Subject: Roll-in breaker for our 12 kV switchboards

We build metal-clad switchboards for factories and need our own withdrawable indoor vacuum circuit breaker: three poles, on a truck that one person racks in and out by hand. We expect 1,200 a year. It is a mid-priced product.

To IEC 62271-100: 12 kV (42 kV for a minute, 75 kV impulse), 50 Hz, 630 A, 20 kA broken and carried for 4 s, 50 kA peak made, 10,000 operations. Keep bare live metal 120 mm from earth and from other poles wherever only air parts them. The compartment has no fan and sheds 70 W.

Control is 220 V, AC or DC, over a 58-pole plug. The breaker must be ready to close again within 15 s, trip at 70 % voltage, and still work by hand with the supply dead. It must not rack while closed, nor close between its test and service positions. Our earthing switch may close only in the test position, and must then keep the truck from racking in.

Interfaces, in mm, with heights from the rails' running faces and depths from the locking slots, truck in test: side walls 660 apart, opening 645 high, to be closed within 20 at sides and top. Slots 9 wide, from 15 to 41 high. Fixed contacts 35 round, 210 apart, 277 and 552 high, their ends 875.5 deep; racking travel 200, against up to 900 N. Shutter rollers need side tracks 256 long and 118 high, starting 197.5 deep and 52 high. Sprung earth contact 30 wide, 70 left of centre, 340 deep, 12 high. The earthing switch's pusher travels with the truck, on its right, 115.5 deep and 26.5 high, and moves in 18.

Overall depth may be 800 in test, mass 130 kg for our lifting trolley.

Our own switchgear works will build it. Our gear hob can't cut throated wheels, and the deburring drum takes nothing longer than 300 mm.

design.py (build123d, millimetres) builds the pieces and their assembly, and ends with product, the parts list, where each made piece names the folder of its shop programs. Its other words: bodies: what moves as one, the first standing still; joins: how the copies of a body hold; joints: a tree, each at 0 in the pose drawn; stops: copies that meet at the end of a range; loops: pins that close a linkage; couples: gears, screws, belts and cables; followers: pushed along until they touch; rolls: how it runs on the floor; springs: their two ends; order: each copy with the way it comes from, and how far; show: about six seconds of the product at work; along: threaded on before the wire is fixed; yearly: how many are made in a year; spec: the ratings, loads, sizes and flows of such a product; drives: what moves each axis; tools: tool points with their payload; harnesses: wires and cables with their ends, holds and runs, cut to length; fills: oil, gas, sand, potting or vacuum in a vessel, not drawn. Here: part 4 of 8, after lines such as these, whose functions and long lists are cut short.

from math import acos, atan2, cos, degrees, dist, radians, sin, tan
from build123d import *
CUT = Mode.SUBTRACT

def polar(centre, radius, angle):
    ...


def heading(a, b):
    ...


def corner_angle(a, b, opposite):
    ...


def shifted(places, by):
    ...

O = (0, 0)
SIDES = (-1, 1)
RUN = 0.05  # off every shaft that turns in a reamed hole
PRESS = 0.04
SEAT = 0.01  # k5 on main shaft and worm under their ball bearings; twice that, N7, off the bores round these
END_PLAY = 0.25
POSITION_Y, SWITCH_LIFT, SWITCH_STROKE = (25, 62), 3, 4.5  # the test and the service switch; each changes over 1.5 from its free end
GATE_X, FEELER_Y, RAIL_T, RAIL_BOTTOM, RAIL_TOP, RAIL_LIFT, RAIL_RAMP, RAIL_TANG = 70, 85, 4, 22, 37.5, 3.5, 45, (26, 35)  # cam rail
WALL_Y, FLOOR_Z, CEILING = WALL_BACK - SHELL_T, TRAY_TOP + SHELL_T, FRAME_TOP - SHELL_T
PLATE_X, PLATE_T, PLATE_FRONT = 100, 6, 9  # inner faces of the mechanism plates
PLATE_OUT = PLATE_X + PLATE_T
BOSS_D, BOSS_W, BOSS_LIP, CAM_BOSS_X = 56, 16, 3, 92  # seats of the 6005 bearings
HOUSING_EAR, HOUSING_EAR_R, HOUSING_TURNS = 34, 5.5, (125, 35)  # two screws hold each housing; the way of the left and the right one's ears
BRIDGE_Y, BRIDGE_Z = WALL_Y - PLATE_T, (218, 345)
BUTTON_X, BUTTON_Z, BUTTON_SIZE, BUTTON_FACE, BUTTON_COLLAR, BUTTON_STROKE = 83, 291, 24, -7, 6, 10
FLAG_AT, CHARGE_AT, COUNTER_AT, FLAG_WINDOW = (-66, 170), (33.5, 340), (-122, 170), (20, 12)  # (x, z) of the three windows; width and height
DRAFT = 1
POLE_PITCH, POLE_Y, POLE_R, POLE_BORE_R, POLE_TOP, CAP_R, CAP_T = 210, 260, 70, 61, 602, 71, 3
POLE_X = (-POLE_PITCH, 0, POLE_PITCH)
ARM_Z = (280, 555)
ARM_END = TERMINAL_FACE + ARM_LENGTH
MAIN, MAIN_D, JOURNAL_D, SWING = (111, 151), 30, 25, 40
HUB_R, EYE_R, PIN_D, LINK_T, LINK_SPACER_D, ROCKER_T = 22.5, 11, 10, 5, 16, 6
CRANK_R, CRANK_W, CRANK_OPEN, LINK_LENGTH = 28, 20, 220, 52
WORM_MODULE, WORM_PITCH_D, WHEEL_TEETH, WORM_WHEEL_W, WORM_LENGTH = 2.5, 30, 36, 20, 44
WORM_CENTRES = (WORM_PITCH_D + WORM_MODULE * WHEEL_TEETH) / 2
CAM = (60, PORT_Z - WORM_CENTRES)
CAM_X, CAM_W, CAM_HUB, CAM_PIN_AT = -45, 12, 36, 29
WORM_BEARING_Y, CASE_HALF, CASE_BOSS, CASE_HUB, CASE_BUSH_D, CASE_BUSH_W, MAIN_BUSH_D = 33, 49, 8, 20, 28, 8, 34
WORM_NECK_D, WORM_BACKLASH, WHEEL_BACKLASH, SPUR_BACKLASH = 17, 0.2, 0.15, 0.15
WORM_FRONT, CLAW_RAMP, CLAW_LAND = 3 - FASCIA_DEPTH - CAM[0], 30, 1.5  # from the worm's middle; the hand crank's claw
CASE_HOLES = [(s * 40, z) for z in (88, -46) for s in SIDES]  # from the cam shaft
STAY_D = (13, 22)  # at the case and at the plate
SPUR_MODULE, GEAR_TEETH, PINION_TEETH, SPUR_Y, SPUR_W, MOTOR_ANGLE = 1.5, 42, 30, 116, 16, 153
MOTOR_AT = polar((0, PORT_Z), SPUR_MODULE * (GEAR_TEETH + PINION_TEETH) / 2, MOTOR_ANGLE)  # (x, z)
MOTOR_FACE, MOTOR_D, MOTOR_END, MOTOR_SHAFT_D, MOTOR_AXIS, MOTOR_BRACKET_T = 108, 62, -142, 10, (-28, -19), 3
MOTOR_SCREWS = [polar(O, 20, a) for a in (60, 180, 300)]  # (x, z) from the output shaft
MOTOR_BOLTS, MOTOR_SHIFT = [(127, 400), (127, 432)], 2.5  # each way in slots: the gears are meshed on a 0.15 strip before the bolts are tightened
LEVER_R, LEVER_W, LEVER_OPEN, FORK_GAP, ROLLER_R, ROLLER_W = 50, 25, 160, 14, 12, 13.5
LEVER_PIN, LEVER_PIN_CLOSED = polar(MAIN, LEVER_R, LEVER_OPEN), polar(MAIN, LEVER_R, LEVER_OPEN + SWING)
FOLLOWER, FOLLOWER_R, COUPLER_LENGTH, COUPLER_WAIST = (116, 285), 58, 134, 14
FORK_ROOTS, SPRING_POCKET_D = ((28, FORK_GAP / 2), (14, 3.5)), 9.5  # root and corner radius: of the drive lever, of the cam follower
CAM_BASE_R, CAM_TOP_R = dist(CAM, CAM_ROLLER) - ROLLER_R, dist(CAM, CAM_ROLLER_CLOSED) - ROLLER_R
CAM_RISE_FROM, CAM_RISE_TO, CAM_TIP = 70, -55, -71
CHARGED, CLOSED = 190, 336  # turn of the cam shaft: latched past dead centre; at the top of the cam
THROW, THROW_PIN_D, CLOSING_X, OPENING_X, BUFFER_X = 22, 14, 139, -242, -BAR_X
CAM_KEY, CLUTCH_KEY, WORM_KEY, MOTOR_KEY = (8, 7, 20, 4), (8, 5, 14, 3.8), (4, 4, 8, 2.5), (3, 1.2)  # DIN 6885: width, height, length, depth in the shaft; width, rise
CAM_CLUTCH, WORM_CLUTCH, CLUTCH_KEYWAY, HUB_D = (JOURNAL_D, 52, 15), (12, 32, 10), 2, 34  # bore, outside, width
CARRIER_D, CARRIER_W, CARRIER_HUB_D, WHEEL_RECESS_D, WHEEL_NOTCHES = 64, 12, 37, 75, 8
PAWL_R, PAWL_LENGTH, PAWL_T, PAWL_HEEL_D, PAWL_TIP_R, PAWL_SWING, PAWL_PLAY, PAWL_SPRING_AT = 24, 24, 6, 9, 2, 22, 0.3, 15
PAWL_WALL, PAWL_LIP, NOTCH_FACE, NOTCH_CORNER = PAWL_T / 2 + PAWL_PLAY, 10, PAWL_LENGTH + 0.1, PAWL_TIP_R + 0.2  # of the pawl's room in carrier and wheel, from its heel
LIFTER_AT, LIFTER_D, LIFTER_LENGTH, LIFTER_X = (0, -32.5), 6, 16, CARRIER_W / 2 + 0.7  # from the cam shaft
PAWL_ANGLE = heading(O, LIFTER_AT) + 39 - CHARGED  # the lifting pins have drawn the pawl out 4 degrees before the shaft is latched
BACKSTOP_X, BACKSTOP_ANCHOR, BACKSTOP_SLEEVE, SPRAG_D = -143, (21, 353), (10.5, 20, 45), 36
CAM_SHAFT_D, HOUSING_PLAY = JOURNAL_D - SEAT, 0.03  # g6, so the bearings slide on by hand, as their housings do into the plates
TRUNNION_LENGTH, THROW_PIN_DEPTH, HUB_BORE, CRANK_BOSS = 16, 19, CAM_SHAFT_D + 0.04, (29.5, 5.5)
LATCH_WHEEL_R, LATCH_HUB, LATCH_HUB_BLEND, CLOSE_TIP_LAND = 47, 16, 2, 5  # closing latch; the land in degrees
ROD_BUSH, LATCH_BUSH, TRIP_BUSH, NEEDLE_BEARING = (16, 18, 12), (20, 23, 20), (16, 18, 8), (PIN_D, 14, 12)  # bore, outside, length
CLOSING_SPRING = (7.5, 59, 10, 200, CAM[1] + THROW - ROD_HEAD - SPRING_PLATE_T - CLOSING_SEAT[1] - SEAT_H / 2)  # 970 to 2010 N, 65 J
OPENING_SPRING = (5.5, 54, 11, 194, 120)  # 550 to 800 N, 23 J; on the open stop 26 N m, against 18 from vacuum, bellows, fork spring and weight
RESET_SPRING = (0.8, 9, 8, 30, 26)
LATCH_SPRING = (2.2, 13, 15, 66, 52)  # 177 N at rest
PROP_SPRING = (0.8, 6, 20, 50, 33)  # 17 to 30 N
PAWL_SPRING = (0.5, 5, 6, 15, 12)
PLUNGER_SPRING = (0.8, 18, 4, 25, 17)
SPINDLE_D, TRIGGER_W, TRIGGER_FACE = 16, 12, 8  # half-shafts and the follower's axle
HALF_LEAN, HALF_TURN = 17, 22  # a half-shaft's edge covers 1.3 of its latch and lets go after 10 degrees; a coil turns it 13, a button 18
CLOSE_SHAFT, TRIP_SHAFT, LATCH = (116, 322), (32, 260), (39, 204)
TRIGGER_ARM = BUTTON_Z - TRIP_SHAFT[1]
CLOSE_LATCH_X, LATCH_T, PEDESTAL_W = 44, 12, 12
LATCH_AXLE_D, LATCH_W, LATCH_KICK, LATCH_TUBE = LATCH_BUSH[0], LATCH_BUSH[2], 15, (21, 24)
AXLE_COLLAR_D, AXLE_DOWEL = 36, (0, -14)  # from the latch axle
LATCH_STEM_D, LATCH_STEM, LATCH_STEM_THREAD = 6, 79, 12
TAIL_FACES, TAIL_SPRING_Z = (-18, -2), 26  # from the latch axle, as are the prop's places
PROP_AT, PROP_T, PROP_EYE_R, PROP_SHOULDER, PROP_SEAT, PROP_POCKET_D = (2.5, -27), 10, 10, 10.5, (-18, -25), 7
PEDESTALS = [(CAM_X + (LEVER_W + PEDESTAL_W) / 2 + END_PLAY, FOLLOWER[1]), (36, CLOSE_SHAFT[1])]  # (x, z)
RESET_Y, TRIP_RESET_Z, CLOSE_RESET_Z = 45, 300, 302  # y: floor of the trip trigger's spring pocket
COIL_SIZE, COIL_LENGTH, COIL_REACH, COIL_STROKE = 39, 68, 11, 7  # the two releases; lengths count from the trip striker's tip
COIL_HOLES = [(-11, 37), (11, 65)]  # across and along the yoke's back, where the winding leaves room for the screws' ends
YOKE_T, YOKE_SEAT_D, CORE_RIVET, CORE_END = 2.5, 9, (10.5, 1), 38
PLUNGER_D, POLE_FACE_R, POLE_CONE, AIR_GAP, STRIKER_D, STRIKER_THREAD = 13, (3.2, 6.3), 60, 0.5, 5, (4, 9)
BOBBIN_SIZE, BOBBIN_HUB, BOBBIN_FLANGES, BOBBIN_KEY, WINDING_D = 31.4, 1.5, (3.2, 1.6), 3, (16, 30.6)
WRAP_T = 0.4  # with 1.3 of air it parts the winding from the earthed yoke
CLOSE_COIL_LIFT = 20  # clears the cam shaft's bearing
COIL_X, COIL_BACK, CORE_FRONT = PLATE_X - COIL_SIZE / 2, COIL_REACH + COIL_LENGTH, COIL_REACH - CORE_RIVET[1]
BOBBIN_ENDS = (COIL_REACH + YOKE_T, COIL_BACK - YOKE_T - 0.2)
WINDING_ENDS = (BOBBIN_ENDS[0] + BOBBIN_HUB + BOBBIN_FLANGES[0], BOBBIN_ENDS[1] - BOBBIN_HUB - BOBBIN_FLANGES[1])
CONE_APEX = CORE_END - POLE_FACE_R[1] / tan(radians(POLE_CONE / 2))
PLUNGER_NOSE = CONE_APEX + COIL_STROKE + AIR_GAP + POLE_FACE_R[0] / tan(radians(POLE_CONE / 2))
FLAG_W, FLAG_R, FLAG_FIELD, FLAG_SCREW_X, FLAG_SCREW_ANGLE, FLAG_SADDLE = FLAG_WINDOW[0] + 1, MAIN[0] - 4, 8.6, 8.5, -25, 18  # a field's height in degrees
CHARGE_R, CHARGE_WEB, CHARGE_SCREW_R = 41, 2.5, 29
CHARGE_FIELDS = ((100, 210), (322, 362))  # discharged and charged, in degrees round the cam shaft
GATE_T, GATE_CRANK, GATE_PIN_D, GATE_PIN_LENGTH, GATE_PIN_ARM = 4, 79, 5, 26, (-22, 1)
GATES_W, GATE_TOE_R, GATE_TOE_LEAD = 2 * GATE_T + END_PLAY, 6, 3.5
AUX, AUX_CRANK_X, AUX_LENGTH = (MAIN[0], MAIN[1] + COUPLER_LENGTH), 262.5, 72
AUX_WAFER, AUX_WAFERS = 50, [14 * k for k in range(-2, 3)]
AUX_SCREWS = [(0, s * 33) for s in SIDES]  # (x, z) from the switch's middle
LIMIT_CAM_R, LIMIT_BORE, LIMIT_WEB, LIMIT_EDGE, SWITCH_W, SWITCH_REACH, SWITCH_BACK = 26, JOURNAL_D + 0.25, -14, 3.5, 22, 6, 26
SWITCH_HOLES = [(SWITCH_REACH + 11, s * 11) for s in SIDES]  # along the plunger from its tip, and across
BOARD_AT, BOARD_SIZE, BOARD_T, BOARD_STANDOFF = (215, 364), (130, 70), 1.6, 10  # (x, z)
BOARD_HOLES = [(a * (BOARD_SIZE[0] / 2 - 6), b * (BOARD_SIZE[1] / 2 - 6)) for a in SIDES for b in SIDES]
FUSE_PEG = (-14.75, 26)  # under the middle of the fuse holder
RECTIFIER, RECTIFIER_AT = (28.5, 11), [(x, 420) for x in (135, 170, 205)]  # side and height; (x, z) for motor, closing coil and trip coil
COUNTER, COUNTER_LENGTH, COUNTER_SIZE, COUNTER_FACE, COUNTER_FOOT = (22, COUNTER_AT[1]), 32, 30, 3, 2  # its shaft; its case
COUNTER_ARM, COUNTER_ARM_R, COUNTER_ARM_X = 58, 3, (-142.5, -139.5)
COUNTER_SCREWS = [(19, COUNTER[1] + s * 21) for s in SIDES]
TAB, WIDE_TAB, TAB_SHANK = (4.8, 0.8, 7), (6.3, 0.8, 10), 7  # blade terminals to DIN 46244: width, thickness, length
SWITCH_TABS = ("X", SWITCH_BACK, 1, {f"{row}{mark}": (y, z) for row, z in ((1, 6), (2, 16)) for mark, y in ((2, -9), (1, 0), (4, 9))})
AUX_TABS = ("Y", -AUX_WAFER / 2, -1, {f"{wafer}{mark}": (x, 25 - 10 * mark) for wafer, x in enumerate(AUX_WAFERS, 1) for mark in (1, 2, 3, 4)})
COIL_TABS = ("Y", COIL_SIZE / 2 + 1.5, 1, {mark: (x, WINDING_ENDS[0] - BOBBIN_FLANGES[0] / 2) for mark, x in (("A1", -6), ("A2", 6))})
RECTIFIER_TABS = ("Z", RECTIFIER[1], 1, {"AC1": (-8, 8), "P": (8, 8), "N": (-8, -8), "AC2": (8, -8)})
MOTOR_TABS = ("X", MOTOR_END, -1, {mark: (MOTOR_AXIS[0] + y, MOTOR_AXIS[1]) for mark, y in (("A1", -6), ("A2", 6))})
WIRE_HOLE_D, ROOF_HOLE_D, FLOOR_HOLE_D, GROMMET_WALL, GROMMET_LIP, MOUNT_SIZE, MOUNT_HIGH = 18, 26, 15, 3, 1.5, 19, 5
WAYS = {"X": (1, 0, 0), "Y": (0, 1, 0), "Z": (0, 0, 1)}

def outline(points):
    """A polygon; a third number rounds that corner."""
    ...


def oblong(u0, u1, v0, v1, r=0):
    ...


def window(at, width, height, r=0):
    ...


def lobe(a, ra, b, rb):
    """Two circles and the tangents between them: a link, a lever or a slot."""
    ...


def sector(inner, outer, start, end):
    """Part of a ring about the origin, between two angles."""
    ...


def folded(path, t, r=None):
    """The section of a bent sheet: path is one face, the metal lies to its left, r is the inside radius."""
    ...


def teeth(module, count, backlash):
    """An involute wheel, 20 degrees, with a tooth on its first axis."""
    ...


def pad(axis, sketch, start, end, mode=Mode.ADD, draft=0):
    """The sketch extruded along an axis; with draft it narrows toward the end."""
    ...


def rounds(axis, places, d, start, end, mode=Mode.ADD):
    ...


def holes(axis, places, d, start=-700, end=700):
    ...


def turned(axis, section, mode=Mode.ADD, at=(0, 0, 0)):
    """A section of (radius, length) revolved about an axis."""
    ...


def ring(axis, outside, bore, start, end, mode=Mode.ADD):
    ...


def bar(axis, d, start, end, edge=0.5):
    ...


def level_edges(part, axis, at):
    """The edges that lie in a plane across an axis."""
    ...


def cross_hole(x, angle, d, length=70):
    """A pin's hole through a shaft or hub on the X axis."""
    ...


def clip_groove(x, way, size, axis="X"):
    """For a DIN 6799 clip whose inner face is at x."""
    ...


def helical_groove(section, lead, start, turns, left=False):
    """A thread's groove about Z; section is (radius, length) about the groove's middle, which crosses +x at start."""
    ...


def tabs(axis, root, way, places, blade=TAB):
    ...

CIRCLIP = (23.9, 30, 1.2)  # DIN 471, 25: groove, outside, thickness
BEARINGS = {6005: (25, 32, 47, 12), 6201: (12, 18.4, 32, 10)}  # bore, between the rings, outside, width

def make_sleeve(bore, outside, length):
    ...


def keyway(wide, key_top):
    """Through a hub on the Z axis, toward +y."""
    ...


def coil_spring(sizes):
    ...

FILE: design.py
def make_closing_spring():
    return coil_spring(CLOSING_SPRING)


def make_opening_spring():
    return coil_spring(OPENING_SPRING)


# ======== Cam shaft and charging gear

CAM_BEARING_OUT = CAM_BOSS_X + BOSS_LIP + BEARINGS[6005][3]
CAM_CLIP = (CAM_BOSS_X + BOSS_LIP, -1)  # with the crank it holds the right bearing; the shaft floats in the left one
LIMIT_X = -CAM_BEARING_OUT - 1.5
HOUSING_SCREWS = [[polar(CAM, s * HOUSING_EAR, turn) for s in SIDES] for turn in HOUSING_TURNS]
CRANK_FACE = CLOSING_X - FORK_GAP / 2
BACKSTOP_CLIPS = [(BACKSTOP_X + s * CAM_CLUTCH[2] / 2, s) for s in SIDES]
WORM_CLUTCH_Z = SPUR_Y + SPUR_W - WORM_CLUTCH[2] / 2 - CAM[0]  # from the worm's middle
WORM_CLIPS = [(WORM_CLUTCH_Z + s * (WORM_CLUTCH[2] / 2 + 0.1), s) for s in SIDES]
CLOSE_TIP_R = dist(CAM, CLOSE_SHAFT) - 0.5
CLOSE_TIP_ANGLE = heading(CAM, CLOSE_SHAFT) - corner_angle(CLOSE_TIP_R, dist(CAM, CLOSE_SHAFT), SPINDLE_D / 2) - CHARGED
CAM_PINS = [(CAM_X - CAM_PIN_AT, 0, 8), (CLOSE_LATCH_X - LATCH_HUB / 2, 90, 8), (CAM_BEARING_OUT + 14, 0, 8), (LIMIT_X - 19, 0, 4)]  # (x, angle, diameter)


def housing_blank():
    seat, r, rim, flange = (BEARINGS[6005][2] - SEAT) / 2, (BOSS_D - HOUSING_PLAY) / 2, HOUSING_EAR + HOUSING_EAR_R + 0.5, PLATE_OUT - CAM_BOSS_X
    with BuildPart(mode=Mode.PRIVATE) as part:
        turned("Z", [(seat - 3, 0), (r, 0, 1), (r, flange), (rim, flange), (rim, BOSS_W), (seat + 0.6, BOSS_W), (seat, BOSS_W - 1), (seat, BOSS_LIP), (seat - 3, BOSS_LIP)])
    return part.part


def make_bearing_housing():
    """Its bearing is pressed in on the bench, M6, which takes 6 microns of the 13 to 28 of clearance C3."""
    ears = [(s * HOUSING_EAR, 0) for s in SIDES]
    with BuildSketch() as flange:
        for ear in ears:
            add(lobe(O, BOSS_D / 2 + 3, ear, HOUSING_EAR_R))
    with BuildPart() as part:
        add(housing_blank())
        pad("Z", flange.sketch, 0, BOSS_W, Mode.INTERSECT)
        holes("Z", ears, 4.5)
    return part.part


def make_cam_shaft():
    with BuildPart() as part:
        bar("X", CAM_SHAFT_D, BACKSTOP_X - 12, CRANK_FACE - 1, 1)
        for pin in CAM_PINS:
            cross_hole(*pin)
        for x, way in [*BACKSTOP_CLIPS, CAM_CLIP]:
            ring("X", MAIN_D, CIRCLIP[0], x, x + way * (CIRCLIP[2] + 0.1), CUT)
        for x, (wide, _, long, deep) in ((0, CAM_KEY), (BACKSTOP_X, CLUTCH_KEY)):
            pad("Y", window((x, 0), long, wide, wide / 2), -JOURNAL_D, deep - JOURNAL_D / 2, CUT)
    return part.part


def cam_hub():
    turned("X", [O, (HUB_D / 2 + 0.8, 0), (HUB_D / 2 + 0.8, -CAM_W / 2), (HUB_D / 2, -CAM_W / 2, 0.8), (HUB_D / 2, -CAM_HUB), (0, -CAM_HUB)])


def make_closing_cam():
    """Steep while the spring is strong, flat at the end; past its tip the roller is free to return, so the breaker trips free."""
    lift = (0, 0.05, 0.19, 0.37, 0.54, 0.69, 0.81, 0.9, 0.96, 0.99, 1)
    flank = [polar(O, CAM_BASE_R + (CAM_TOP_R - CAM_BASE_R) * f, CAM_RISE_FROM + (CAM_RISE_TO - CAM_RISE_FROM) * k / 10) for k, f in enumerate(lift)]
    heel = polar(O, CAM_BASE_R, -36)
    with BuildPart() as part:
        with BuildSketch(Plane.YZ) as disc:
            with BuildLine():
                Spline(*flank, tangents=[polar(O, 1, CAM_RISE_FROM - 90), polar(O, 1, CAM_RISE_TO - 90)], tangent_scalars=[1, 1])
                dwell = RadiusArc(flank[-1], polar(O, CAM_TOP_R, CAM_TIP), CAM_TOP_R)
                Line(dwell @ 1, heel)
                ThreePointArc(heel, (-CAM_BASE_R, 0), flank[0])
            make_face()
            fillet(disc.vertices().sort_by_distance(heel)[0], 7)
        extrude(amount=CAM_W / 2, both=True)
        cam_hub()
        holes("X", [O], HUB_BORE)
        cross_hole(-CAM_PIN_AT, 0, 8)
    return part.part


def make_closing_latch():
    """Its tooth lands on the closing half-shaft and holds the charge; its wheel is the flywheel that keeps the contacts' mean closing speed under 0.8 m/s."""
    back = -CLOSE_TIP_LAND - degrees(acos(LATCH_WHEEL_R / CLOSE_TIP_R))
    with BuildPart() as part:
        with BuildSketch(Plane.YZ) as wheel:
            with BuildLine():
                rim = CenterArc(O, LATCH_WHEEL_R, 0, 360 + back)
                Polyline(rim @ 1, polar(O, CLOSE_TIP_R, -CLOSE_TIP_LAND), (CLOSE_TIP_R, 0), rim @ 0)
            make_face()
            fillet(wheel.vertices().sort_by_distance(rim @ 0)[0], 6)
        extrude(amount=LATCH_T)
        rounds("X", [O], HUB_D, -LATCH_HUB, 0)
        fillet(level_edges(part, "X", 0).sort_by_distance((0, 0, 0))[0], LATCH_HUB_BLEND)
        holes("X", [O], HUB_BORE)
        cross_hole(CAM_PINS[1][0] - CLOSE_LATCH_X, CAM_PINS[1][1] - CLOSE_TIP_ANGLE, 8)
        holes("X", [polar(O, s * CHARGE_SCREW_R, -CLOSE_TIP_ANGLE) for s in SIDES], 4.5)
    return part.part


def make_charge_flag():
    """Screwed to the closing latch's wheel. Its short field stands behind the window only while the spring is latched; the long one covers the shaft's overswing."""
    bore, rim, (first, second) = HUB_D / 2 + LATCH_HUB_BLEND + 0.5, CHARGE_R, CHARGE_FIELDS
    with BuildPart() as part:
        turned("X", [(bore, 0), (rim, 0), (rim - 0.3, -FLAG_W), (rim - 1.9, -FLAG_W), (rim - 2.2, -CHARGE_WEB, 0.8), (bore + 0.1, -CHARGE_WEB)])
        for start, end in ((first[1], second[0]), (second[1], first[0] + 360)):
            pad("X", sector(rim - 6, rim + 3, start, end), -FLAG_W, -CHARGE_WEB, CUT, DRAFT)
        holes("X", [(s * CHARGE_SCREW_R, 0) for s in SIDES], 4.5)
    return part.part


def make_spring_crank():
    """From the bearing's inner ring."""
    face = CRANK_FACE - CAM_BEARING_OUT
    with BuildPart() as part:
        rounds("X", [O], CRANK_BOSS[0], 0, CRANK_BOSS[1])
        pad("X", lobe(O, 20, (0, THROW), 14), CRANK_BOSS[1], face)
        holes("X", [(0, THROW)], THROW_PIN_D)
        holes("X", [O], HUB_BORE)
        cross_hole(CAM_PINS[2][0] - CAM_BEARING_OUT, 0, 8)
    return part.part


def make_throw_pin():
    """From the crank's face; it is pressed in on the bench."""
    shank, r, tip = (THROW_PIN_D + PRESS) / 2, (ROD_BUSH[0] - RUN) / 2, FORK_GAP + 4
    with BuildPart() as part:
        turned("X", [(0, -THROW_PIN_DEPTH), (shank - 0.5, -THROW_PIN_DEPTH), (shank, 1.5 - THROW_PIN_DEPTH), (shank, 0), (r, 0), (r, tip - 1), (r - 1, tip), (0, tip)])
        clip_groove(FORK_GAP, 1, 12)
    return part.part


def limit_profile(wall=0):
    with BuildSketch() as sketch:
        Circle(LIMIT_CAM_R + SWITCH_LIFT - wall)
        add(oblong(LIMIT_CAM_R - wall, 2 * LIMIT_CAM_R, -LIMIT_CAM_R, LIMIT_EDGE + wall, 0.8), rotation=-CHARGED, mode=CUT)
    return sketch.sketch


def make_limit_cam():
    """The motor runs while the switch's plunger rides on the rim. It drops off the edge 7 degrees past dead centre, where the spring itself draws the shaft on to the latch."""
    bore = LIMIT_BORE / 2
    with BuildPart() as part:
        pad("X", limit_profile(), LIMIT_WEB, -4, draft=DRAFT)
        pad("X", limit_profile(2.5), -4, LIMIT_WEB + 3, CUT, DRAFT)
        turned("X", [O, (15.5, 0), (15.7, LIMIT_WEB), (15.6, -24), (0, -24)])
        fillet(level_edges(part, "X", LIMIT_WEB + 3) + level_edges(part, "X", LIMIT_WEB).sort_by_distance((0, 0, 0))[:1], 0.8)
        turned("X", [O, (bore + 0.25, 0), (bore, LIMIT_WEB), (bore + 0.2, -24), (0, -24)], CUT)
        cross_hole(CAM_PINS[3][0] - LIMIT_X, 0, 4)
    return part.part


def case_chambers(mode):
    """The rooms of wheel and worm, as the die forms them."""
    recess = WORM_BEARING_Y + BEARINGS[6201][3] + 1
    chamber = [(0, CASE_HALF), (6.5, CASE_HALF), (6.5, recess + 0.3), (12, recess, 1.5), (12, 28.4), (18.5, 28, 2)]
    wall = WORM_WHEEL_W / 2 + 2 * END_PLAY
    turned("X", [O, (50, 0), (49.5, wall + 1, 1.5), (42, wall + 1), (41, wall), (12.5, wall), (12, CASE_HUB), (0, CASE_HUB)], mode)
    turned("Y", chamber + [(p[0], -p[1], *p[2:]) for p in chamber[::-1]], mode, (0, 0, WORM_CENTRES))


def gear_case_casting(stock=0):
    """As it leaves the die, with stock on the joint face."""
    with BuildPart() as part:
        pad("X", oblong(-CASE_HALF, CASE_HALF, -54, 96, 8), 0, 5, draft=3 * DRAFT)
        turned("X", [O, (54, 0), (53.5, 15, 4), (20, 15, 2), (19.5, CASE_HUB, 1), (0, CASE_HUB)])
        turned("Y", [(0, -48.5), (22, -47.5, 2), (22, 47.5, 2), (0, 48.5)], at=(0, 0, WORM_CENTRES))
        for y, z in CASE_HOLES:
            turned("X", [O, (7.2, 0), (6.8, CASE_BOSS), (0, CASE_BOSS)], at=(0, y, z))
        turned("X", [O, (7.5, 0), (6.8, CASE_HUB, 1), (0, CASE_HUB)], at=(0, *LIFTER_AT))
        split(bisect_by=Plane.YZ, keep=Keep.TOP)
        fillet([edge for edge in part.edges().filter_by(Axis.Y) if edge.center().X > 1 and WORM_CENTRES < edge.center().Z < CASE_HOLES[0][1]], 2)
        case_chambers(CUT)
        if stock:
            extrude(part.faces().filter_by(Plane.YZ).group_by(Axis.X)[0], stock)
    return part.part


def make_gear_case():
    """One of two like halves, parted on the worm's axis."""
    bearing, casting = BEARINGS[6201], gear_case_casting()
    with BuildPart() as part:
        add(casting)
        for s in SIDES:
            holes("Y", [(0, WORM_CENTRES)], bearing[2], s * WORM_BEARING_Y, s * (WORM_BEARING_Y + bearing[3]))
        holes("X", [O], CASE_BUSH_D)
        holes("X", CASE_HOLES, 6.6)
        holes("X", [LIFTER_AT], LIFTER_D - 2 * SEAT)
    return part.part


def make_case_bush():
    """Pressed in, its bore closes by 0.03 and leaves 0.06 on the cam shaft."""
    bore, r = (HUB_BORE + RUN) / 2, (CASE_BUSH_D + PRESS) / 2
    with BuildPart() as part:
        turned("Z", [(bore, 0), (r - 0.4, 0), (r, 0.8), (r, CASE_BUSH_W), (bore, CASE_BUSH_W)])
    return part.part


def make_case_stay():
    """The gear case rides on the cam shaft; this takes its torque to the right plate."""
    length, (neck, foot) = PLATE_X - CASE_BOSS, (d / 2 for d in STAY_D)
    with BuildPart() as part:
        turned("X", [O, (neck, 0), (neck, 8), (foot, length - 20), (foot, length, 0.5), (0, length)])
        holes("X", [O], 6, 0, 14)
        holes("X", [O], 10, length - 20, length)
    return part.part


def make_worm_shaft():
    """Along Z from the worm's middle; one start, right hand. The hand crank drives two ramped claws, which throw it off if the motor starts."""
    tip, root, lead = WORM_PITCH_D / 2 + WORM_MODULE, WORM_PITCH_D / 2 - 1.25 * WORM_MODULE, radians(180) * WORM_MODULE
    half = lambda r: lead / 4 + WORM_BACKLASH / 2 + (r - WORM_PITCH_D / 2) * tan(radians(20))
    crest, ramp = WORM_CLUTCH[0] / 2 - CLAW_LAND, WORM_CLUTCH[0]
    with BuildPart() as part:
        rounds("Z", [O], 2 * tip, -WORM_LENGTH / 2, WORM_LENGTH / 2)
        helical_groove([(root, -half(root)), (tip + 0.5, -half(tip + 0.5)), (tip + 0.5, half(tip + 0.5)), (root, half(root))], lead, -4.25 * lead, 8)
        for s in SIDES:
            rounds("Z", [O], WORM_NECK_D, s * WORM_LENGTH / 2, s * WORM_BEARING_Y)
        bar("Z", WORM_CLUTCH[0] + SEAT, WORM_FRONT, SPUR_Y + SPUR_W + 4 - CAM[0], 0.2)
        for s in SIDES:
            pad("Y", outline([(s * crest, WORM_FRONT), (s * (crest - ramp), WORM_FRONT), (s * (crest - ramp), WORM_FRONT + ramp * tan(radians(CLAW_RAMP)))]), 0, s * ramp, CUT)
        pad("Y", window((0, WORM_CLUTCH_Z), WORM_KEY[0], WORM_KEY[2], WORM_KEY[0] / 2), WORM_CLUTCH[0] / 2 - WORM_KEY[3], WORM_CLUTCH[0], CUT)
        for z, way in WORM_CLIPS:
            clip_groove(z, way, 9, "Z")
    return part.part


PAWL_SEAT = Rot(0, 0, PAWL_ANGLE - 180) * Pos(0, PAWL_R)  # on the heel's axis, X along the pawl


def make_worm_wheel():
    """A ring that runs on the pawl carrier; one of the notches in its bore pushes the pawl. Worm and wheel are a crossed helical pair, both nitrided,
    in MoS2 grease at 0.2 m/s: 1480 MPa on one tooth at the 35 N m of charging, where 1600 are allowed for its 5300 loadings."""
    twist = degrees(WORM_WHEEL_W * WORM_MODULE / WORM_PITCH_D / (WORM_MODULE * WHEEL_TEETH / 2))
    face = (Location((0, 0, -WORM_WHEEL_W / 2), (0, 0, -twist / 2)) * teeth(WORM_MODULE, WHEEL_TEETH, WHEEL_BACKLASH)).face()
    with BuildPart() as part:
        add(Solid.extrude_linear_with_rotation(face, (0, 0, -WORM_WHEEL_W / 2), (0, 0, WORM_WHEEL_W), twist))
        holes("Z", [O], CARRIER_D)
        for s in SIDES:
            holes("Z", [O], WHEEL_RECESS_D, s * CARRIER_W / 2, s * WORM_WHEEL_W)
        notch = PAWL_SEAT * oblong(PAWL_LENGTH / 2, NOTCH_FACE, -PAWL_T, PAWL_WALL, NOTCH_CORNER)
        for k in range(WHEEL_NOTCHES):
            pad("Z", Rot(0, 0, 360 * k / WHEEL_NOTCHES) * notch, -CARRIER_W, CARRIER_W, CUT)
    return part.part


def make_pawl_carrier():
    """Keyed to the cam shaft. The pawl's heel lies in a socket, so that no pin bears its 1.5 kN."""
    wall, hub, lip = PAWL_WALL, WORM_WHEEL_W / 2 + END_PLAY, PAWL_LIP
    foot = polar(O, wall, -90 - PAWL_SWING)
    with BuildPart() as part:
        ring("Z", CARRIER_D - 2 * RUN, HUB_BORE, -CARRIER_W / 2, CARRIER_W / 2)
        ring("Z", CARRIER_HUB_D, HUB_BORE, -hub, hub)
        keyway(CAM_KEY[0], JOURNAL_D / 2 - CAM_KEY[3] + CAM_KEY[1])
        pad("Z", PAWL_SEAT * outline([(0, wall), foot, polar(foot, 35, -PAWL_SWING), (35, lip), (lip, lip), (lip, wall)]), -hub, hub, CUT)
        with Locations(PAWL_SEAT):
            Cylinder(PAWL_HEEL_D / 2, 2 * hub, mode=CUT)
        with Locations(PAWL_SEAT * Location((PAWL_SPRING_AT, -PAWL_T / 2, 0), (90, 0, 0))):
            Cylinder(PAWL_SPRING[1] / 2 + 0.25, 2 * PAWL_SPRING[4], mode=CUT)
    return part.part


def make_driving_pawl():
    """Wider than its carrier: past dead centre its ends pass under the two lifting pins, and motor or crank run on idle."""
    with BuildPart() as part:
        with BuildSketch() as plan:
            Circle((PAWL_HEEL_D - 4 * RUN) / 2)
            add(outline([(0, -PAWL_T / 2), (PAWL_LENGTH, -PAWL_T / 2, 0.5), (PAWL_LENGTH, PAWL_T / 2, PAWL_TIP_R), (0, PAWL_T / 2)]))
            fillet(plan.vertices().filter_by_position(Axis.X, 1, PAWL_HEEL_D / 2), 2.3)
        extrude(amount=WORM_WHEEL_W / 2, both=True)
    return part.part


def make_pawl_spring():
    return coil_spring(PAWL_SPRING)


def backstop_blank():
    eye = polar(O, dist(CAM, BACKSTOP_ANCHOR), heading(CAM, BACKSTOP_ANCHOR) - 90)
    with BuildPart(mode=Mode.PRIVATE) as part:
        pad("Z", lobe(O, 34, eye, 15), -CAM_CLUTCH[2] / 2, CAM_CLUTCH[2] / 2)
        holes("Z", [O], CAM_CLUTCH[1] - PRESS)
        holes("Z", [eye], BACKSTOP_SLEEVE[1] + 0.5)
    return part.part


def make_backstop_arm():
    """Holds the sprag clutch's outer ring, so that the cam shaft can't swing back after closing."""
    with BuildPart() as part:
        add(backstop_blank())
        keyway(CLUTCH_KEY[0], CAM_CLUTCH[1] / 2 - CLUTCH_KEYWAY + CLUTCH_KEY[1])
    return part.part


def make_spur_gear():
    with BuildPart() as part:
        pad("Z", Rot(0, 0, -MOTOR_ANGLE) * teeth(SPUR_MODULE, GEAR_TEETH, SPUR_BACKLASH), 0, SPUR_W)
        holes("Z", [O], WORM_CLUTCH[1] - 5)
        holes("Z", [O], WORM_CLUTCH[1] - PRESS, SPUR_W - WORM_CLUTCH[2])
        keyway(WORM_KEY[0], WORM_CLUTCH[1] / 2 - CLUTCH_KEYWAY + WORM_KEY[1])
    return part.part


def make_motor_pinion():
    with BuildPart() as part:
        pad("Z", teeth(SPUR_MODULE, PINION_TEETH, SPUR_BACKLASH), 0, SPUR_W)
        holes("Z", [O], MOTOR_SHAFT_D - 2 * SEAT)
        keyway(MOTOR_KEY[0], MOTOR_SHAFT_D / 2 + MOTOR_KEY[1])
    return part.part


def make_motor_case():
    """Right-angle geared motor, about its output shaft on the mounting face."""
    with BuildPart() as part:
        turned("Y", [O, (27, 0, 2), (27, -48, 5), (0, -48)])
        turned("X", [(0, 18), (10, 18, 3), (10, -32), (MOTOR_D / 2, -32, 3), (MOTOR_D / 2, MOTOR_END, 6), (0, MOTOR_END)], at=(0, *MOTOR_AXIS))
        tabs(*MOTOR_TABS)
        pad("Y", window(O, 124, 124), 0, 10, CUT)
        holes("Y", [O], 10.1, -20, 0)
        holes("Y", MOTOR_SCREWS, 5, -10, 0)
    return part.part


def make_motor_shaft():
    with BuildPart() as part:
        bar("Z", MOTOR_SHAFT_D, MOTOR_FACE - SPUR_Y - 20, SPUR_W + 1)
        pad("Y", window((0, SPUR_W / 2), MOTOR_KEY[0], SPUR_W - 2, MOTOR_KEY[0] / 2), 0, MOTOR_SHAFT_D / 2 + MOTOR_KEY[1])
    return part.part


def make_motor_bracket():
    plate = -PLATE_OUT - MOTOR_BRACKET_T - MOTOR_AT[0]
    with BuildPart() as part:
        pad("Z", folded([(plate, 28), (plate, 0), (19, 0)], MOTOR_BRACKET_T), -27, 27)
        holes("Y", [O], 14)
        holes("Y", MOTOR_SCREWS, 5.5)
        for y, z in shifted(MOTOR_BOLTS, (-MOTOR_FACE, -MOTOR_AT[1])):
            pad("X", lobe((y, z - MOTOR_SHIFT), 3.3, (y, z + MOTOR_SHIFT), 3.3), plate, plate + MOTOR_BRACKET_T, CUT)
    return part.part


# ======== Latches and releases

def half_shaft(start, end, notch_x, wide, facing, trigger_x, clips):
    """Cut away to its middle where the latch passes; facing is the way the flat looks at rest."""
    with BuildPart() as part:
        bar("X", SPINDLE_D - RUN, start, end)
        with BuildSketch(Plane((notch_x, 0, 0), WAYS["X"], (0, *polar(O, 1, facing + 90)))):
            add(oblong(-wide / 2, wide / 2, 0, SPINDLE_D, NOTCH_R))
        extrude(amount=SPINDLE_D, both=True, mode=CUT)
        cross_hole(trigger_x, TRIGGER_PIN[trigger_x > 0], 4)
        for x, way in clips:
            clip_groove(x, way, 12)
    return part.part


TRIGGER_PIN = (180, 135)  # the way of the trip trigger's pin, and of the close trigger's
TRIP_NOTCH, NOTCH_R = (CAM_X, LATCH_W + 4, heading(TRIP_SHAFT, LATCH) + HALF_LEAN), 1  # x, width, facing
CLOSE_NOTCH = (CLOSE_LATCH_X + LATCH_T / 2, LATCH_T + 4, heading(CLOSE_SHAFT, CAM) - HALF_LEAN)
# Each spindle is located by two clips on one plate, so the frame's width doesn't bind it: (x of a clip's inner face, way)
TRIP_SHAFT_CLIPS = [(-PLATE_X - TRIP_BUSH[2] - END_PLAY, -1), (END_PLAY - PLATE_X, 1)]
CLOSE_SHAFT_CLIPS = [(PLATE_X - END_PLAY, -1), (PLATE_OUT + END_PLAY, 1)]
FOLLOWER_AXLE_CLIPS = [(-PLATE_OUT - END_PLAY, -1), (END_PLAY - PLATE_X, 1), (CAM_X - LEVER_W / 2 - END_PLAY, -1)]
AXLE_SPANS = [(-PLATE_X, CAM_X - LATCH_W / 2), (CAM_X + LATCH_W / 2, GATE_X - GATES_W / 2), (GATE_X + GATES_W / 2, PLATE_X)]  # beside latch and gates: two spacers and the collar
SHORT_SPACER, LONG_SPACER, AXLE_COLLAR = (end - start - 2 * END_PLAY for start, end in AXLE_SPANS)
AXLE_PIN_X = sum(AXLE_SPANS[2]) / 2


def make_trip_half_shaft():
    return half_shaft(TRIP_SHAFT_CLIPS[0][0] - 4, PLATE_X + TRIP_BUSH[2], *TRIP_NOTCH, -BUTTON_X, TRIP_SHAFT_CLIPS)


def make_close_half_shaft():
    return half_shaft(PEDESTALS[1][0] - PEDESTAL_W / 2, PLATE_OUT + 4, *CLOSE_NOTCH, BUTTON_X, CLOSE_SHAFT_CLIPS)


def make_latch_axle():
    with BuildPart() as part:
        bar("X", LATCH_AXLE_D - RUN, -PLATE_OUT, PLATE_OUT)
        cross_hole(AXLE_PIN_X, 0, 4)
    return part.part


def make_short_spacer():
    return make_sleeve(*LATCH_TUBE, SHORT_SPACER)


def make_long_spacer():
    return make_sleeve(*LATCH_TUBE, LONG_SPACER)


def make_axle_collar():
    """One pin holds it on the latch axle, another to the right plate."""
    with BuildPart() as part:
        ring("Z", AXLE_COLLAR_D, LATCH_AXLE_D, 0, AXLE_COLLAR)
        holes("X", [(0, AXLE_COLLAR / 2)], 4)
        holes("Z", [AXLE_DOWEL], 4)
    return part.part


def make_follower_axle():
    with BuildPart() as part:
        bar("X", SPINDLE_D - RUN, -PLATE_OUT - 4, PEDESTALS[0][0] + PEDESTAL_W / 2)
        for x, way in FOLLOWER_AXLE_CLIPS:
            clip_groove(x, way, 12)
    return part.part


def make_pedestal():
    """Welded to the bridge at its ends and on the side away from the follower, then bored in line with its mechanism plate."""
    reach = BRIDGE_Y - FOLLOWER[0]
    with BuildPart() as part:
        pad("X", outline([(-13, -13, 8), (0, -21), (reach, -21), (reach, 21), (0, 21), (-13, 13, 8)]), -PEDESTAL_W / 2, PEDESTAL_W / 2)
        holes("X", [O], SPINDLE_D)
    return part.part


# The opening latch rests with its tail in front of the trip half-shaft. Its light prop folds aside for the drive lever's roller and snaps in above it.
# The roller's 1.8 kN passes 1.5 behind the prop's pin, which keeps the prop on its shoulder, and 7.8 in front of the axle:
# 14.1 N m throw the latch off once the half-shaft turns, against 8.7 N m of spring and friction.
# Its spring resets it with 4.6 N m, against 1.9 N m from the folded prop and 0.5 N m of friction.
LATCH_LEAN, OVERTRAVEL, PROP_FACE = 6, 0.8, (-10, 7)  # the face's ends, in degrees from the line of the load
ROLLER_OPEN, ROLLER_CLOSED = shifted([LEVER_PIN, LEVER_PIN_CLOSED], (-LATCH[0] - PROP_AT[0], -LATCH[1] - PROP_AT[1]))  # from the prop's pin
LOAD_LINE = heading(LATCH, LEVER_PIN_CLOSED) + LATCH_LEAN
FACE_CENTRE, FACE_R = polar(ROLLER_CLOSED, -dist(O, ROLLER_CLOSED), LOAD_LINE), dist(O, ROLLER_CLOSED) - ROLLER_R - OVERTRAVEL
PROP_HEEL, PROP_NOSE = (polar(FACE_CENTRE, FACE_R, LOAD_LINE + end) for end in PROP_FACE)
PROP_FLANK = heading(O, PROP_NOSE) + degrees(acos(PROP_EYE_R / dist(O, PROP_NOSE)))
PROP_FOLD = PROP_FLANK - heading(O, ROLLER_OPEN) - degrees(acos((PROP_EYE_R + ROLLER_R) / dist(O, ROLLER_OPEN)))  # while the breaker is open


def make_opening_latch():
    (front, back), reach, cheek = TAIL_FACES, dist(LATCH, TRIP_SHAFT), PROP_EYE_R
    edge = heading(LATCH, TRIP_SHAFT) + corner_angle(reach - 0.5, reach, SPINDLE_D / 2 + 0.5)
    tail = [(16.5, 10, 10), (back, 16, 5.5), (back, 38, 6), (*polar(O, reach - 8, edge), 6), polar(O, reach - 0.5, edge), (front, reach - 4, 1), (front, 17, 5.5)]
    jaws = [(PROP_AT[0] - cheek, -14, 5.5), *[(PROP_AT[0] + s * cheek, PROP_AT[1] - cheek, cheek - 0.5) for s in SIDES], (PROP_AT[0] + cheek, -18, 10), (16.5, -8, 10)]
    with BuildPart() as part:
        pad("X", outline([*tail, (-24, 11, 4), (-24, -14, 1), *jaws]), -LATCH_W / 2, LATCH_W / 2)
        pad("Y", oblong(-PROP_T / 2 - END_PLAY, PROP_T / 2 + END_PLAY, 2 * PROP_AT[1], PROP_AT[1] + PROP_SHOULDER), -30, 30, CUT)
        holes("X", [O], LATCH_BUSH[1])
        holes("X", [PROP_AT], PIN_D)
        holes("Z", [(0, PROP_SEAT[0])], PROP_POCKET_D, PROP_SEAT[1], PROP_SEAT[1] + PROP_SPRING[4])
        pad("Y", lobe((0, TAIL_SPRING_Z - 4.5), LATCH_STEM_D / 2 + 0.5, (0, TAIL_SPRING_Z + 0.5), LATCH_STEM_D / 2 + 0.5), front - 1, back + 0.5, CUT)
    return part.part


def make_latch_prop():
    """About its pin, folded as it lies on the roller of the open breaker."""
    (seat,), half = shifted([PROP_SEAT], (-PROP_AT[0], -PROP_AT[1])), (PROP_FACE[1] - PROP_FACE[0]) / 2
    crown = polar(FACE_CENTRE, FACE_R / cos(radians(half)), LOAD_LINE + PROP_FACE[0] + half)
    shoulder = (PROP_EYE_R - PROP_SHOULDER * sin(radians(PROP_FLANK))) / cos(radians(PROP_FLANK))
    upright = [(-4, -12, 10), PROP_HEEL, (*crown, FACE_R), PROP_NOSE, (shoulder, PROP_SHOULDER, 1), (2, PROP_SHOULDER), (-7, 8, 5)]
    body = [(*polar(O, dist(O, p[:2]), heading(O, p) - PROP_FOLD), *p[2:]) for p in upright]
    arm = [(-11, seat[1] + 2, 5.5), (seat[0] - 5, seat[1] + 2, 1), (seat[0] - 5, seat[1] - 4, 3)]
    with BuildPart() as part:
        pad("X", outline(body + arm), -PROP_T / 2, PROP_T / 2)
        holes("X", [O], PIN_D)
        holes("Z", [(0, seat[0])], PROP_POCKET_D, seat[1], PROP_EYE_R)
    return part.part


def make_prop_spring():
    return coil_spring(PROP_SPRING)


def make_latch_post():
    """From the spring's seat. Its stem passes through the latch's tail, where a lock nut sets the 0.5 between tail and half-shaft."""
    length, r = BRIDGE_Y - LATCH[0] - TAIL_FACES[1] - LATCH_SPRING[4], LATCH_STEM_D / 2
    with BuildPart() as part:
        turned("Y", [(0, -LATCH_STEM), (r - 0.7, -LATCH_STEM), (r, 0.7 - LATCH_STEM), (r, 0, 0.8), (7, 0), (7, length), (0, length)])
        holes("Y", [O], 6, length - 15, length)
    return part.part


def trigger(arms, pin):
    pad("X", outline(arms), -TRIGGER_W / 2, TRIGGER_W / 2)
    rounds("X", [O], 26, -TRIGGER_W / 2, TRIGGER_W / 2)
    holes("X", [O], SPINDLE_D)
    cross_hole(0, pin, 4, 30)


def make_trip_trigger():
    """The button presses its upper arm from the front, the coil its lower arm from behind."""
    floor, spring = RESET_Y - TRIP_SHAFT[0], TRIP_RESET_Z - TRIP_SHAFT[1]
    with BuildPart() as part:
        trigger([(-TRIGGER_FACE, 0), (0, -TRIGGER_ARM - 6, 2), (TRIGGER_FACE, -TRIGGER_ARM - 6, 2), (TRIGGER_FACE, 20, 4), (floor + 3, spring - 8, 2), (floor + 3, spring + 7, 1), (-TRIGGER_FACE, spring + 7, 4)], TRIGGER_PIN[0])
        holes("Y", [(0, spring)], SPRING_POCKET_D, floor, floor + 10)
    return part.part

def make_close_trigger():
    """The button presses its lower arm from the front, the coil its front arm from above."""
    floor = WALL_Y - RESET_SPRING[4] - CLOSE_SHAFT[0]
    with BuildPart() as part:
        trigger([(0, TRIGGER_FACE), (-TRIGGER_ARM - 6, TRIGGER_FACE, 2), (-TRIGGER_ARM - 6, 0, 2), (GATE_PIN_ARM[0] - 5, -7, 6), (-TRIGGER_FACE, -7), (-TRIGGER_FACE, -TRIGGER_ARM - 6, 2), (floor + 3, -TRIGGER_ARM - 6, 2), (floor + 3, 0)], TRIGGER_PIN[1])
        holes("Y", [(0, CLOSE_RESET_Z - CLOSE_SHAFT[1])], SPRING_POCKET_D, floor, floor + 10)
        holes("X", [GATE_PIN_ARM], GATE_PIN_D - 2 * SEAT)
    return part.part


def make_reset_spring():
    return coil_spring(RESET_SPRING)


def make_latch_spring():
    return coil_spring(LATCH_SPRING)


def make_spring_post():
    """From the spring's seat back to the bridge."""
    length = BRIDGE_Y - RESET_Y - RESET_SPRING[4]
    with BuildPart() as part:
        turned("Y", [(0, -6), (2.75, -6, 1), (2.75, 0), (5.5, 0), (5.5, length), (0, length)])
        holes("Y", [O], 6, length - 15, length)
    return part.part


# Each release is a push solenoid along Z with a conical pole; it takes 162 W for 60 ms, until the auxiliary switch breaks it.
# At 70 % of its voltage, on AC and at 55 C, it has 2990 ampere-turns and starts with 23 N beyond its own spring; the loaded trip half-shaft needs 16 N.

def make_coil_yoke():
    """Its back is screwed to the mechanism plate; the notch keeps the bobbin from turning."""
    half, tip = COIL_SIZE / 2, -BOBBIN_SIZE / 2
    with BuildPart() as part:
        pad("Y", folded([(tip, COIL_REACH), (half, COIL_REACH), (half, COIL_BACK), (tip, COIL_BACK)], YOKE_T), -half, half)
        holes("Z", [O], YOKE_SEAT_D, COIL_REACH, CORE_END)
        holes("Z", [O], PLUNGER_D + 0.5, CORE_END, COIL_BACK)
        pad("Z", window((tip, 0), 2 * BOBBIN_KEY + 0.4, BOBBIN_KEY + 0.2, 0.5), COIL_REACH, CORE_END, CUT)
        holes("X", COIL_HOLES, 4)
    return part.part


def coil_core(head_d, head):
    stub, r, bore = (YOKE_SEAT_D - RUN) / 2, PLUNGER_D / 2 + RUN, STRIKER_D / 2 + 0.1
    with BuildPart() as part:
        turned("Z", [(bore, COIL_REACH), (stub, COIL_REACH), (stub, BOBBIN_ENDS[0]), (r, BOBBIN_ENDS[0]), (r, CORE_END), (bore, CORE_END)])
        ring("Z", head_d, 2 * bore, COIL_REACH - head, COIL_REACH)
        turned("Z", [(0, CONE_APEX), (POLE_FACE_R[1], CORE_END), (0, CORE_END)], CUT)
    return part.part


def make_coil_core():
    """Dropped through the bobbin, and riveted over outside the yoke."""
    return coil_core(*CORE_RIVET)


def make_coil_plunger():
    """Its shoulder lands on the yoke just before the cones meet, so it never sticks."""
    r, rim, shoulder, head = PLUNGER_D / 2, PLUNGER_SPRING[1] / 2 + 0.25, COIL_BACK + COIL_STROKE, COIL_BACK + PLUNGER_SPRING[4]
    base, neck = PLUNGER_NOSE + (r - POLE_FACE_R[0]) / tan(radians(POLE_CONE / 2)), PLUNGER_SPRING[1] / 2 - PLUNGER_SPRING[0] - 0.1
    with BuildPart() as part:
        turned("Z", [(0, PLUNGER_NOSE), (POLE_FACE_R[0], PLUNGER_NOSE), (r, base), (r, shoulder), (neck, shoulder), (neck, head), (rim, head), (rim, head + 2, 0.5), (0, head + 2)])
        holes("Z", [O], STRIKER_THREAD[0], PLUNGER_NOSE, PLUNGER_NOSE + STRIKER_THREAD[1] + 3)
    return part.part


def make_plunger_spring():
    return coil_spring(PLUNGER_SPRING)


def striker(tip):
    """Brass, so that it doesn't bridge the gap."""
    with BuildPart() as part:
        turned("Z", [(0, tip), (STRIKER_D / 2, tip, 1), (STRIKER_D / 2, PLUNGER_NOSE), (0, PLUNGER_NOSE)])
        bar("Z", STRIKER_THREAD[0], PLUNGER_NOSE - 1, PLUNGER_NOSE + STRIKER_THREAD[1])
        ring("Z", STRIKER_D, 3, PLUNGER_NOSE, PLUNGER_NOSE + 2, CUT)  # thread undercut
        clip_groove(CORE_FRONT, -1, 3.2, "Z")
    return part.part


def make_trip_striker():
    return striker(0)


def make_close_striker():
    return striker(-CLOSE_COIL_LIFT)


def make_coil_bobbin():
    (front, back), (first, last), half, tube = BOBBIN_ENDS, WINDING_ENDS, BOBBIN_SIZE / 2, WINDING_D[0] / 2
    bore, middle = PLUNGER_D / 2 + 0.1, (front + back) / 2
    with BuildPart() as part:
        pad("Z", oblong(-half, half, -half, COIL_SIZE / 2, 2), front + BOBBIN_HUB, back - BOBBIN_HUB)
        rounds("Z", [O], WINDING_D[0] + 1, front, back)
        turned("Z", [(tube, first), (2 * half, first - 0.3), (2 * half, last + 0.3), (tube, last)], CUT)
        turned("Z", [(0, front), (bore + 0.3, front), (bore, middle), (bore + 0.3, back), (0, back)], CUT)
        pad("Z", window((BOBBIN_KEY / 2 - half, 0), BOBBIN_KEY, BOBBIN_KEY, 0.5), front + BOBBIN_HUB, front - 2)
        for place in COIL_TABS[3].values():
            pad("Y", window(place, TAB[0] - PRESS, TAB[1]), COIL_TABS[1] - TAB_SHANK, COIL_TABS[1], CUT)
    return part.part


def make_coil_winding():
    """Its two sleeved ends are wrapped round the blades and soldered."""
    first, edge = WINDING_ENDS[0], COIL_SIZE / 2
    with BuildPart() as part:
        ring("Z", WINDING_D[1], WINDING_D[0], *WINDING_ENDS)
        for x, z in COIL_TABS[3].values():
            blade = z + TAB[1] / 2
            pad("X", outline([(8, first), (edge + 0.2, first), (edge + 0.2, blade), (edge + 1.2, blade), (edge + 1.2, first + 1, 1), (8, first + 1)]), x - 0.5, x + 0.5)
            pad("Y", window((x, z), TAB[0] + 1, TAB[1] + 1, 0.5), edge + 0.2, edge + 1.2)
            pad("Y", window((x, z), *TAB[:2]), edge, COIL_TABS[1], CUT)
    return part.part


def make_coil_wrap():
    """Six turns of polyester tape from flange to flange; the sleeved ends come out under its edge."""
    with BuildPart() as part:
        ring("Z", WINDING_D[1] + 2 * WRAP_T, WINDING_D[1], *WINDING_ENDS)
        for x, _ in COIL_TABS[3].values():
            pad("Y", window((x, WINDING_ENDS[0]), 1.2, 2.2), 0, COIL_SIZE, CUT)
    return part.part


def make_coil_blade():
    """From the root of its free part."""
    with BuildPart() as part:
        pad("Z", outline([(-TAB[0] / 2, -TAB_SHANK, 0.5), (TAB[0] / 2, -TAB_SHANK, 0.5), (TAB[0] / 2, TAB[2], 1), (-TAB[0] / 2, TAB[2], 1)]), -TAB[1] / 2, TAB[1] / 2)
        holes("Z", [(0, TAB[2] / 2)], 1.4)
    return part.part


# ======== Control gear

def make_switch_case():
    """Limit switch along X from the plunger's tip; it lies on z = 0."""
    with BuildPart() as part:
        pad("Z", oblong(SWITCH_REACH, SWITCH_BACK, -16, 16, 2), 0, SWITCH_W)
        holes("Z", SWITCH_HOLES, 3.2)
        holes("X", [(0, SWITCH_W / 2)], 5.1, 0, 12 + SWITCH_STROKE)
        tabs(*SWITCH_TABS)
    return part.part


def make_switch_plunger():
    with BuildPart() as part:
        turned("X", [O, (2.5, 0, 2.4), (2.5, 12), (0, 12)], at=(0, 0, SWITCH_W / 2))
    return part.part


def make_auxiliary_switch():
    """Five wafers, each with a make and a break contact, on a foot."""
    back, half = WALL_Y - AUX[0], AUX_LENGTH / 2
    with BuildPart() as part:
        pad("X", oblong(-20, back, -20, 20, 3), -half, half)
        for x in AUX_WAFERS:
            pad("X", window(O, AUX_WAFER, AUX_WAFER, 8), x - 6, x + 6)
        tabs(*AUX_TABS)
        pad("Y", window(O, 30, 80, 3), back - 2, back)
        holes("X", [O], 8.1, half - 20, half)
        holes("Y", AUX_SCREWS, 4.5)
    return part.part


def make_auxiliary_rotor():
    with BuildPart() as part:
        rounds("X", [O], 8, -CRANK_W / 2 - 25, 0)
        pad("X", lobe(O, 10, (CRANK_R, 0), 9), -CRANK_W / 2, CRANK_W / 2)
        holes("X", [(CRANK_R, 0)], PIN_D)
    return part.part


def make_rectifier():
    with BuildPart() as part:
        pad("Z", window(O, RECTIFIER[0], RECTIFIER[0], 3), 0, RECTIFIER[1])
        holes("Z", [O], 5)
        tabs(*RECTIFIER_TABS, WIDE_TAB)
    return part.part


def make_control_board():
    """Behind the rectifiers: varistors, the motor's fuse, freewheel diodes for motor and coils, the anti-pumping relay, and the terminals."""
    with BuildPart() as part:
        pad("Z", window(O, *BOARD_SIZE), 0, BOARD_T)
        holes("Z", BOARD_HOLES, 4.3)
        holes("Z", [FUSE_PEG], 2.7)
    return part.part


def make_counter():
    """Stroke counter, about its shaft; its foot lies on x = 0 and its digits face the window."""
    front, half, screws = COUNTER_FACE - COUNTER[0], COUNTER_SIZE / 2, shifted(COUNTER_SCREWS, (-COUNTER[0], -COUNTER[1]))
    with BuildPart() as part:
        pad("X", lobe(screws[0], 6, screws[1], 6), 0, -COUNTER_FOOT)
        pad("X", oblong(front, front + COUNTER_SIZE, -half, half, 3), 0, -COUNTER_LENGTH)
        pad("Y", window((COUNTER_AT[0] + PLATE_OUT, 0), FLAG_WINDOW[0] - 1, 6, 1), front, front + 1, CUT)
        holes("X", screws, 4.5)
        holes("X", [O], 4.1, -COUNTER_LENGTH, 12 - COUNTER_LENGTH)
    return part.part


def make_counter_lever():
    """The counter's own spring holds it under the buffer's roller, which presses it down at each closing."""
    with BuildPart() as part:
        pad("X", lobe(O, COUNTER_ARM_R, (COUNTER_ARM, 0), COUNTER_ARM_R), *COUNTER_ARM_X)
        rounds("X", [O], 10, *COUNTER_ARM_X)
        rounds("X", [O], 4, COUNTER_ARM_X[1], 12 - COUNTER_LENGTH - PLATE_OUT)
    return part.part


def make_grommet(hole, panel):
    """The panel's near face is z = 0."""
    r, t = hole / 2, GROMMET_WALL
    bore, rim = r - t, r + GROMMET_LIP
    with BuildPart() as part:
        turned("Z", [(bore, -t, 1.5), (rim, -t, 2.5), (rim, 0), (r, 0), (r, panel), (rim, panel), (rim, panel + t, 2.5), (bore, panel + t, 1.5)])
    return part.part


def make_tie_mount():
    with BuildPart() as part:
        pad("Z", window(O, MOUNT_SIZE, MOUNT_SIZE, 2), 0, 2)
        pad("Z", window(O, 10, 10, 1), 2, MOUNT_HIGH, draft=10)
        for axis in "XY":
            pad(axis, oblong(-2, 2, 2, 3.6), -MOUNT_SIZE, MOUNT_SIZE, CUT)
    return part.part


# ======== Assembly

RIGHT, LEFT, BACK, FRONT, UP, DOWN = (1, 0, 0), (-1, 0, 0), (0, 1, 0), (0, -1, 0), (0, 0, 1), (0, 0, -1)


def at(x, point=O, angle=0):
    """For a piece that turns about X."""
    return Location((x, *point), (angle, 0, 0))


def aim(point, way, first=None):
    """For a piece along Z."""
    return Plane(point, first or (BACK if way[0] else RIGHT), way).location


def slant(angle):
    return (0, *polar(O, 1, angle))


def copies(piece, places):
    return [place * piece for place in places]


def clutch_keys(place, clutch, key):
    return [place * Pos(0, y, 0) for y in (clutch[0] / 2 - key[3], clutch[1] / 2 - CLUTCH_KEYWAY)]


def on_poles(*places):
    return [Pos(x, POLE_Y, 0) * place for x in POLE_X for place in places]


def on_arms(*places):
    return on_poles(*[Pos(0, ARM_END, z) * place for z in ARM_Z for place in places])


FLIP = Rot(180, 0, 0)
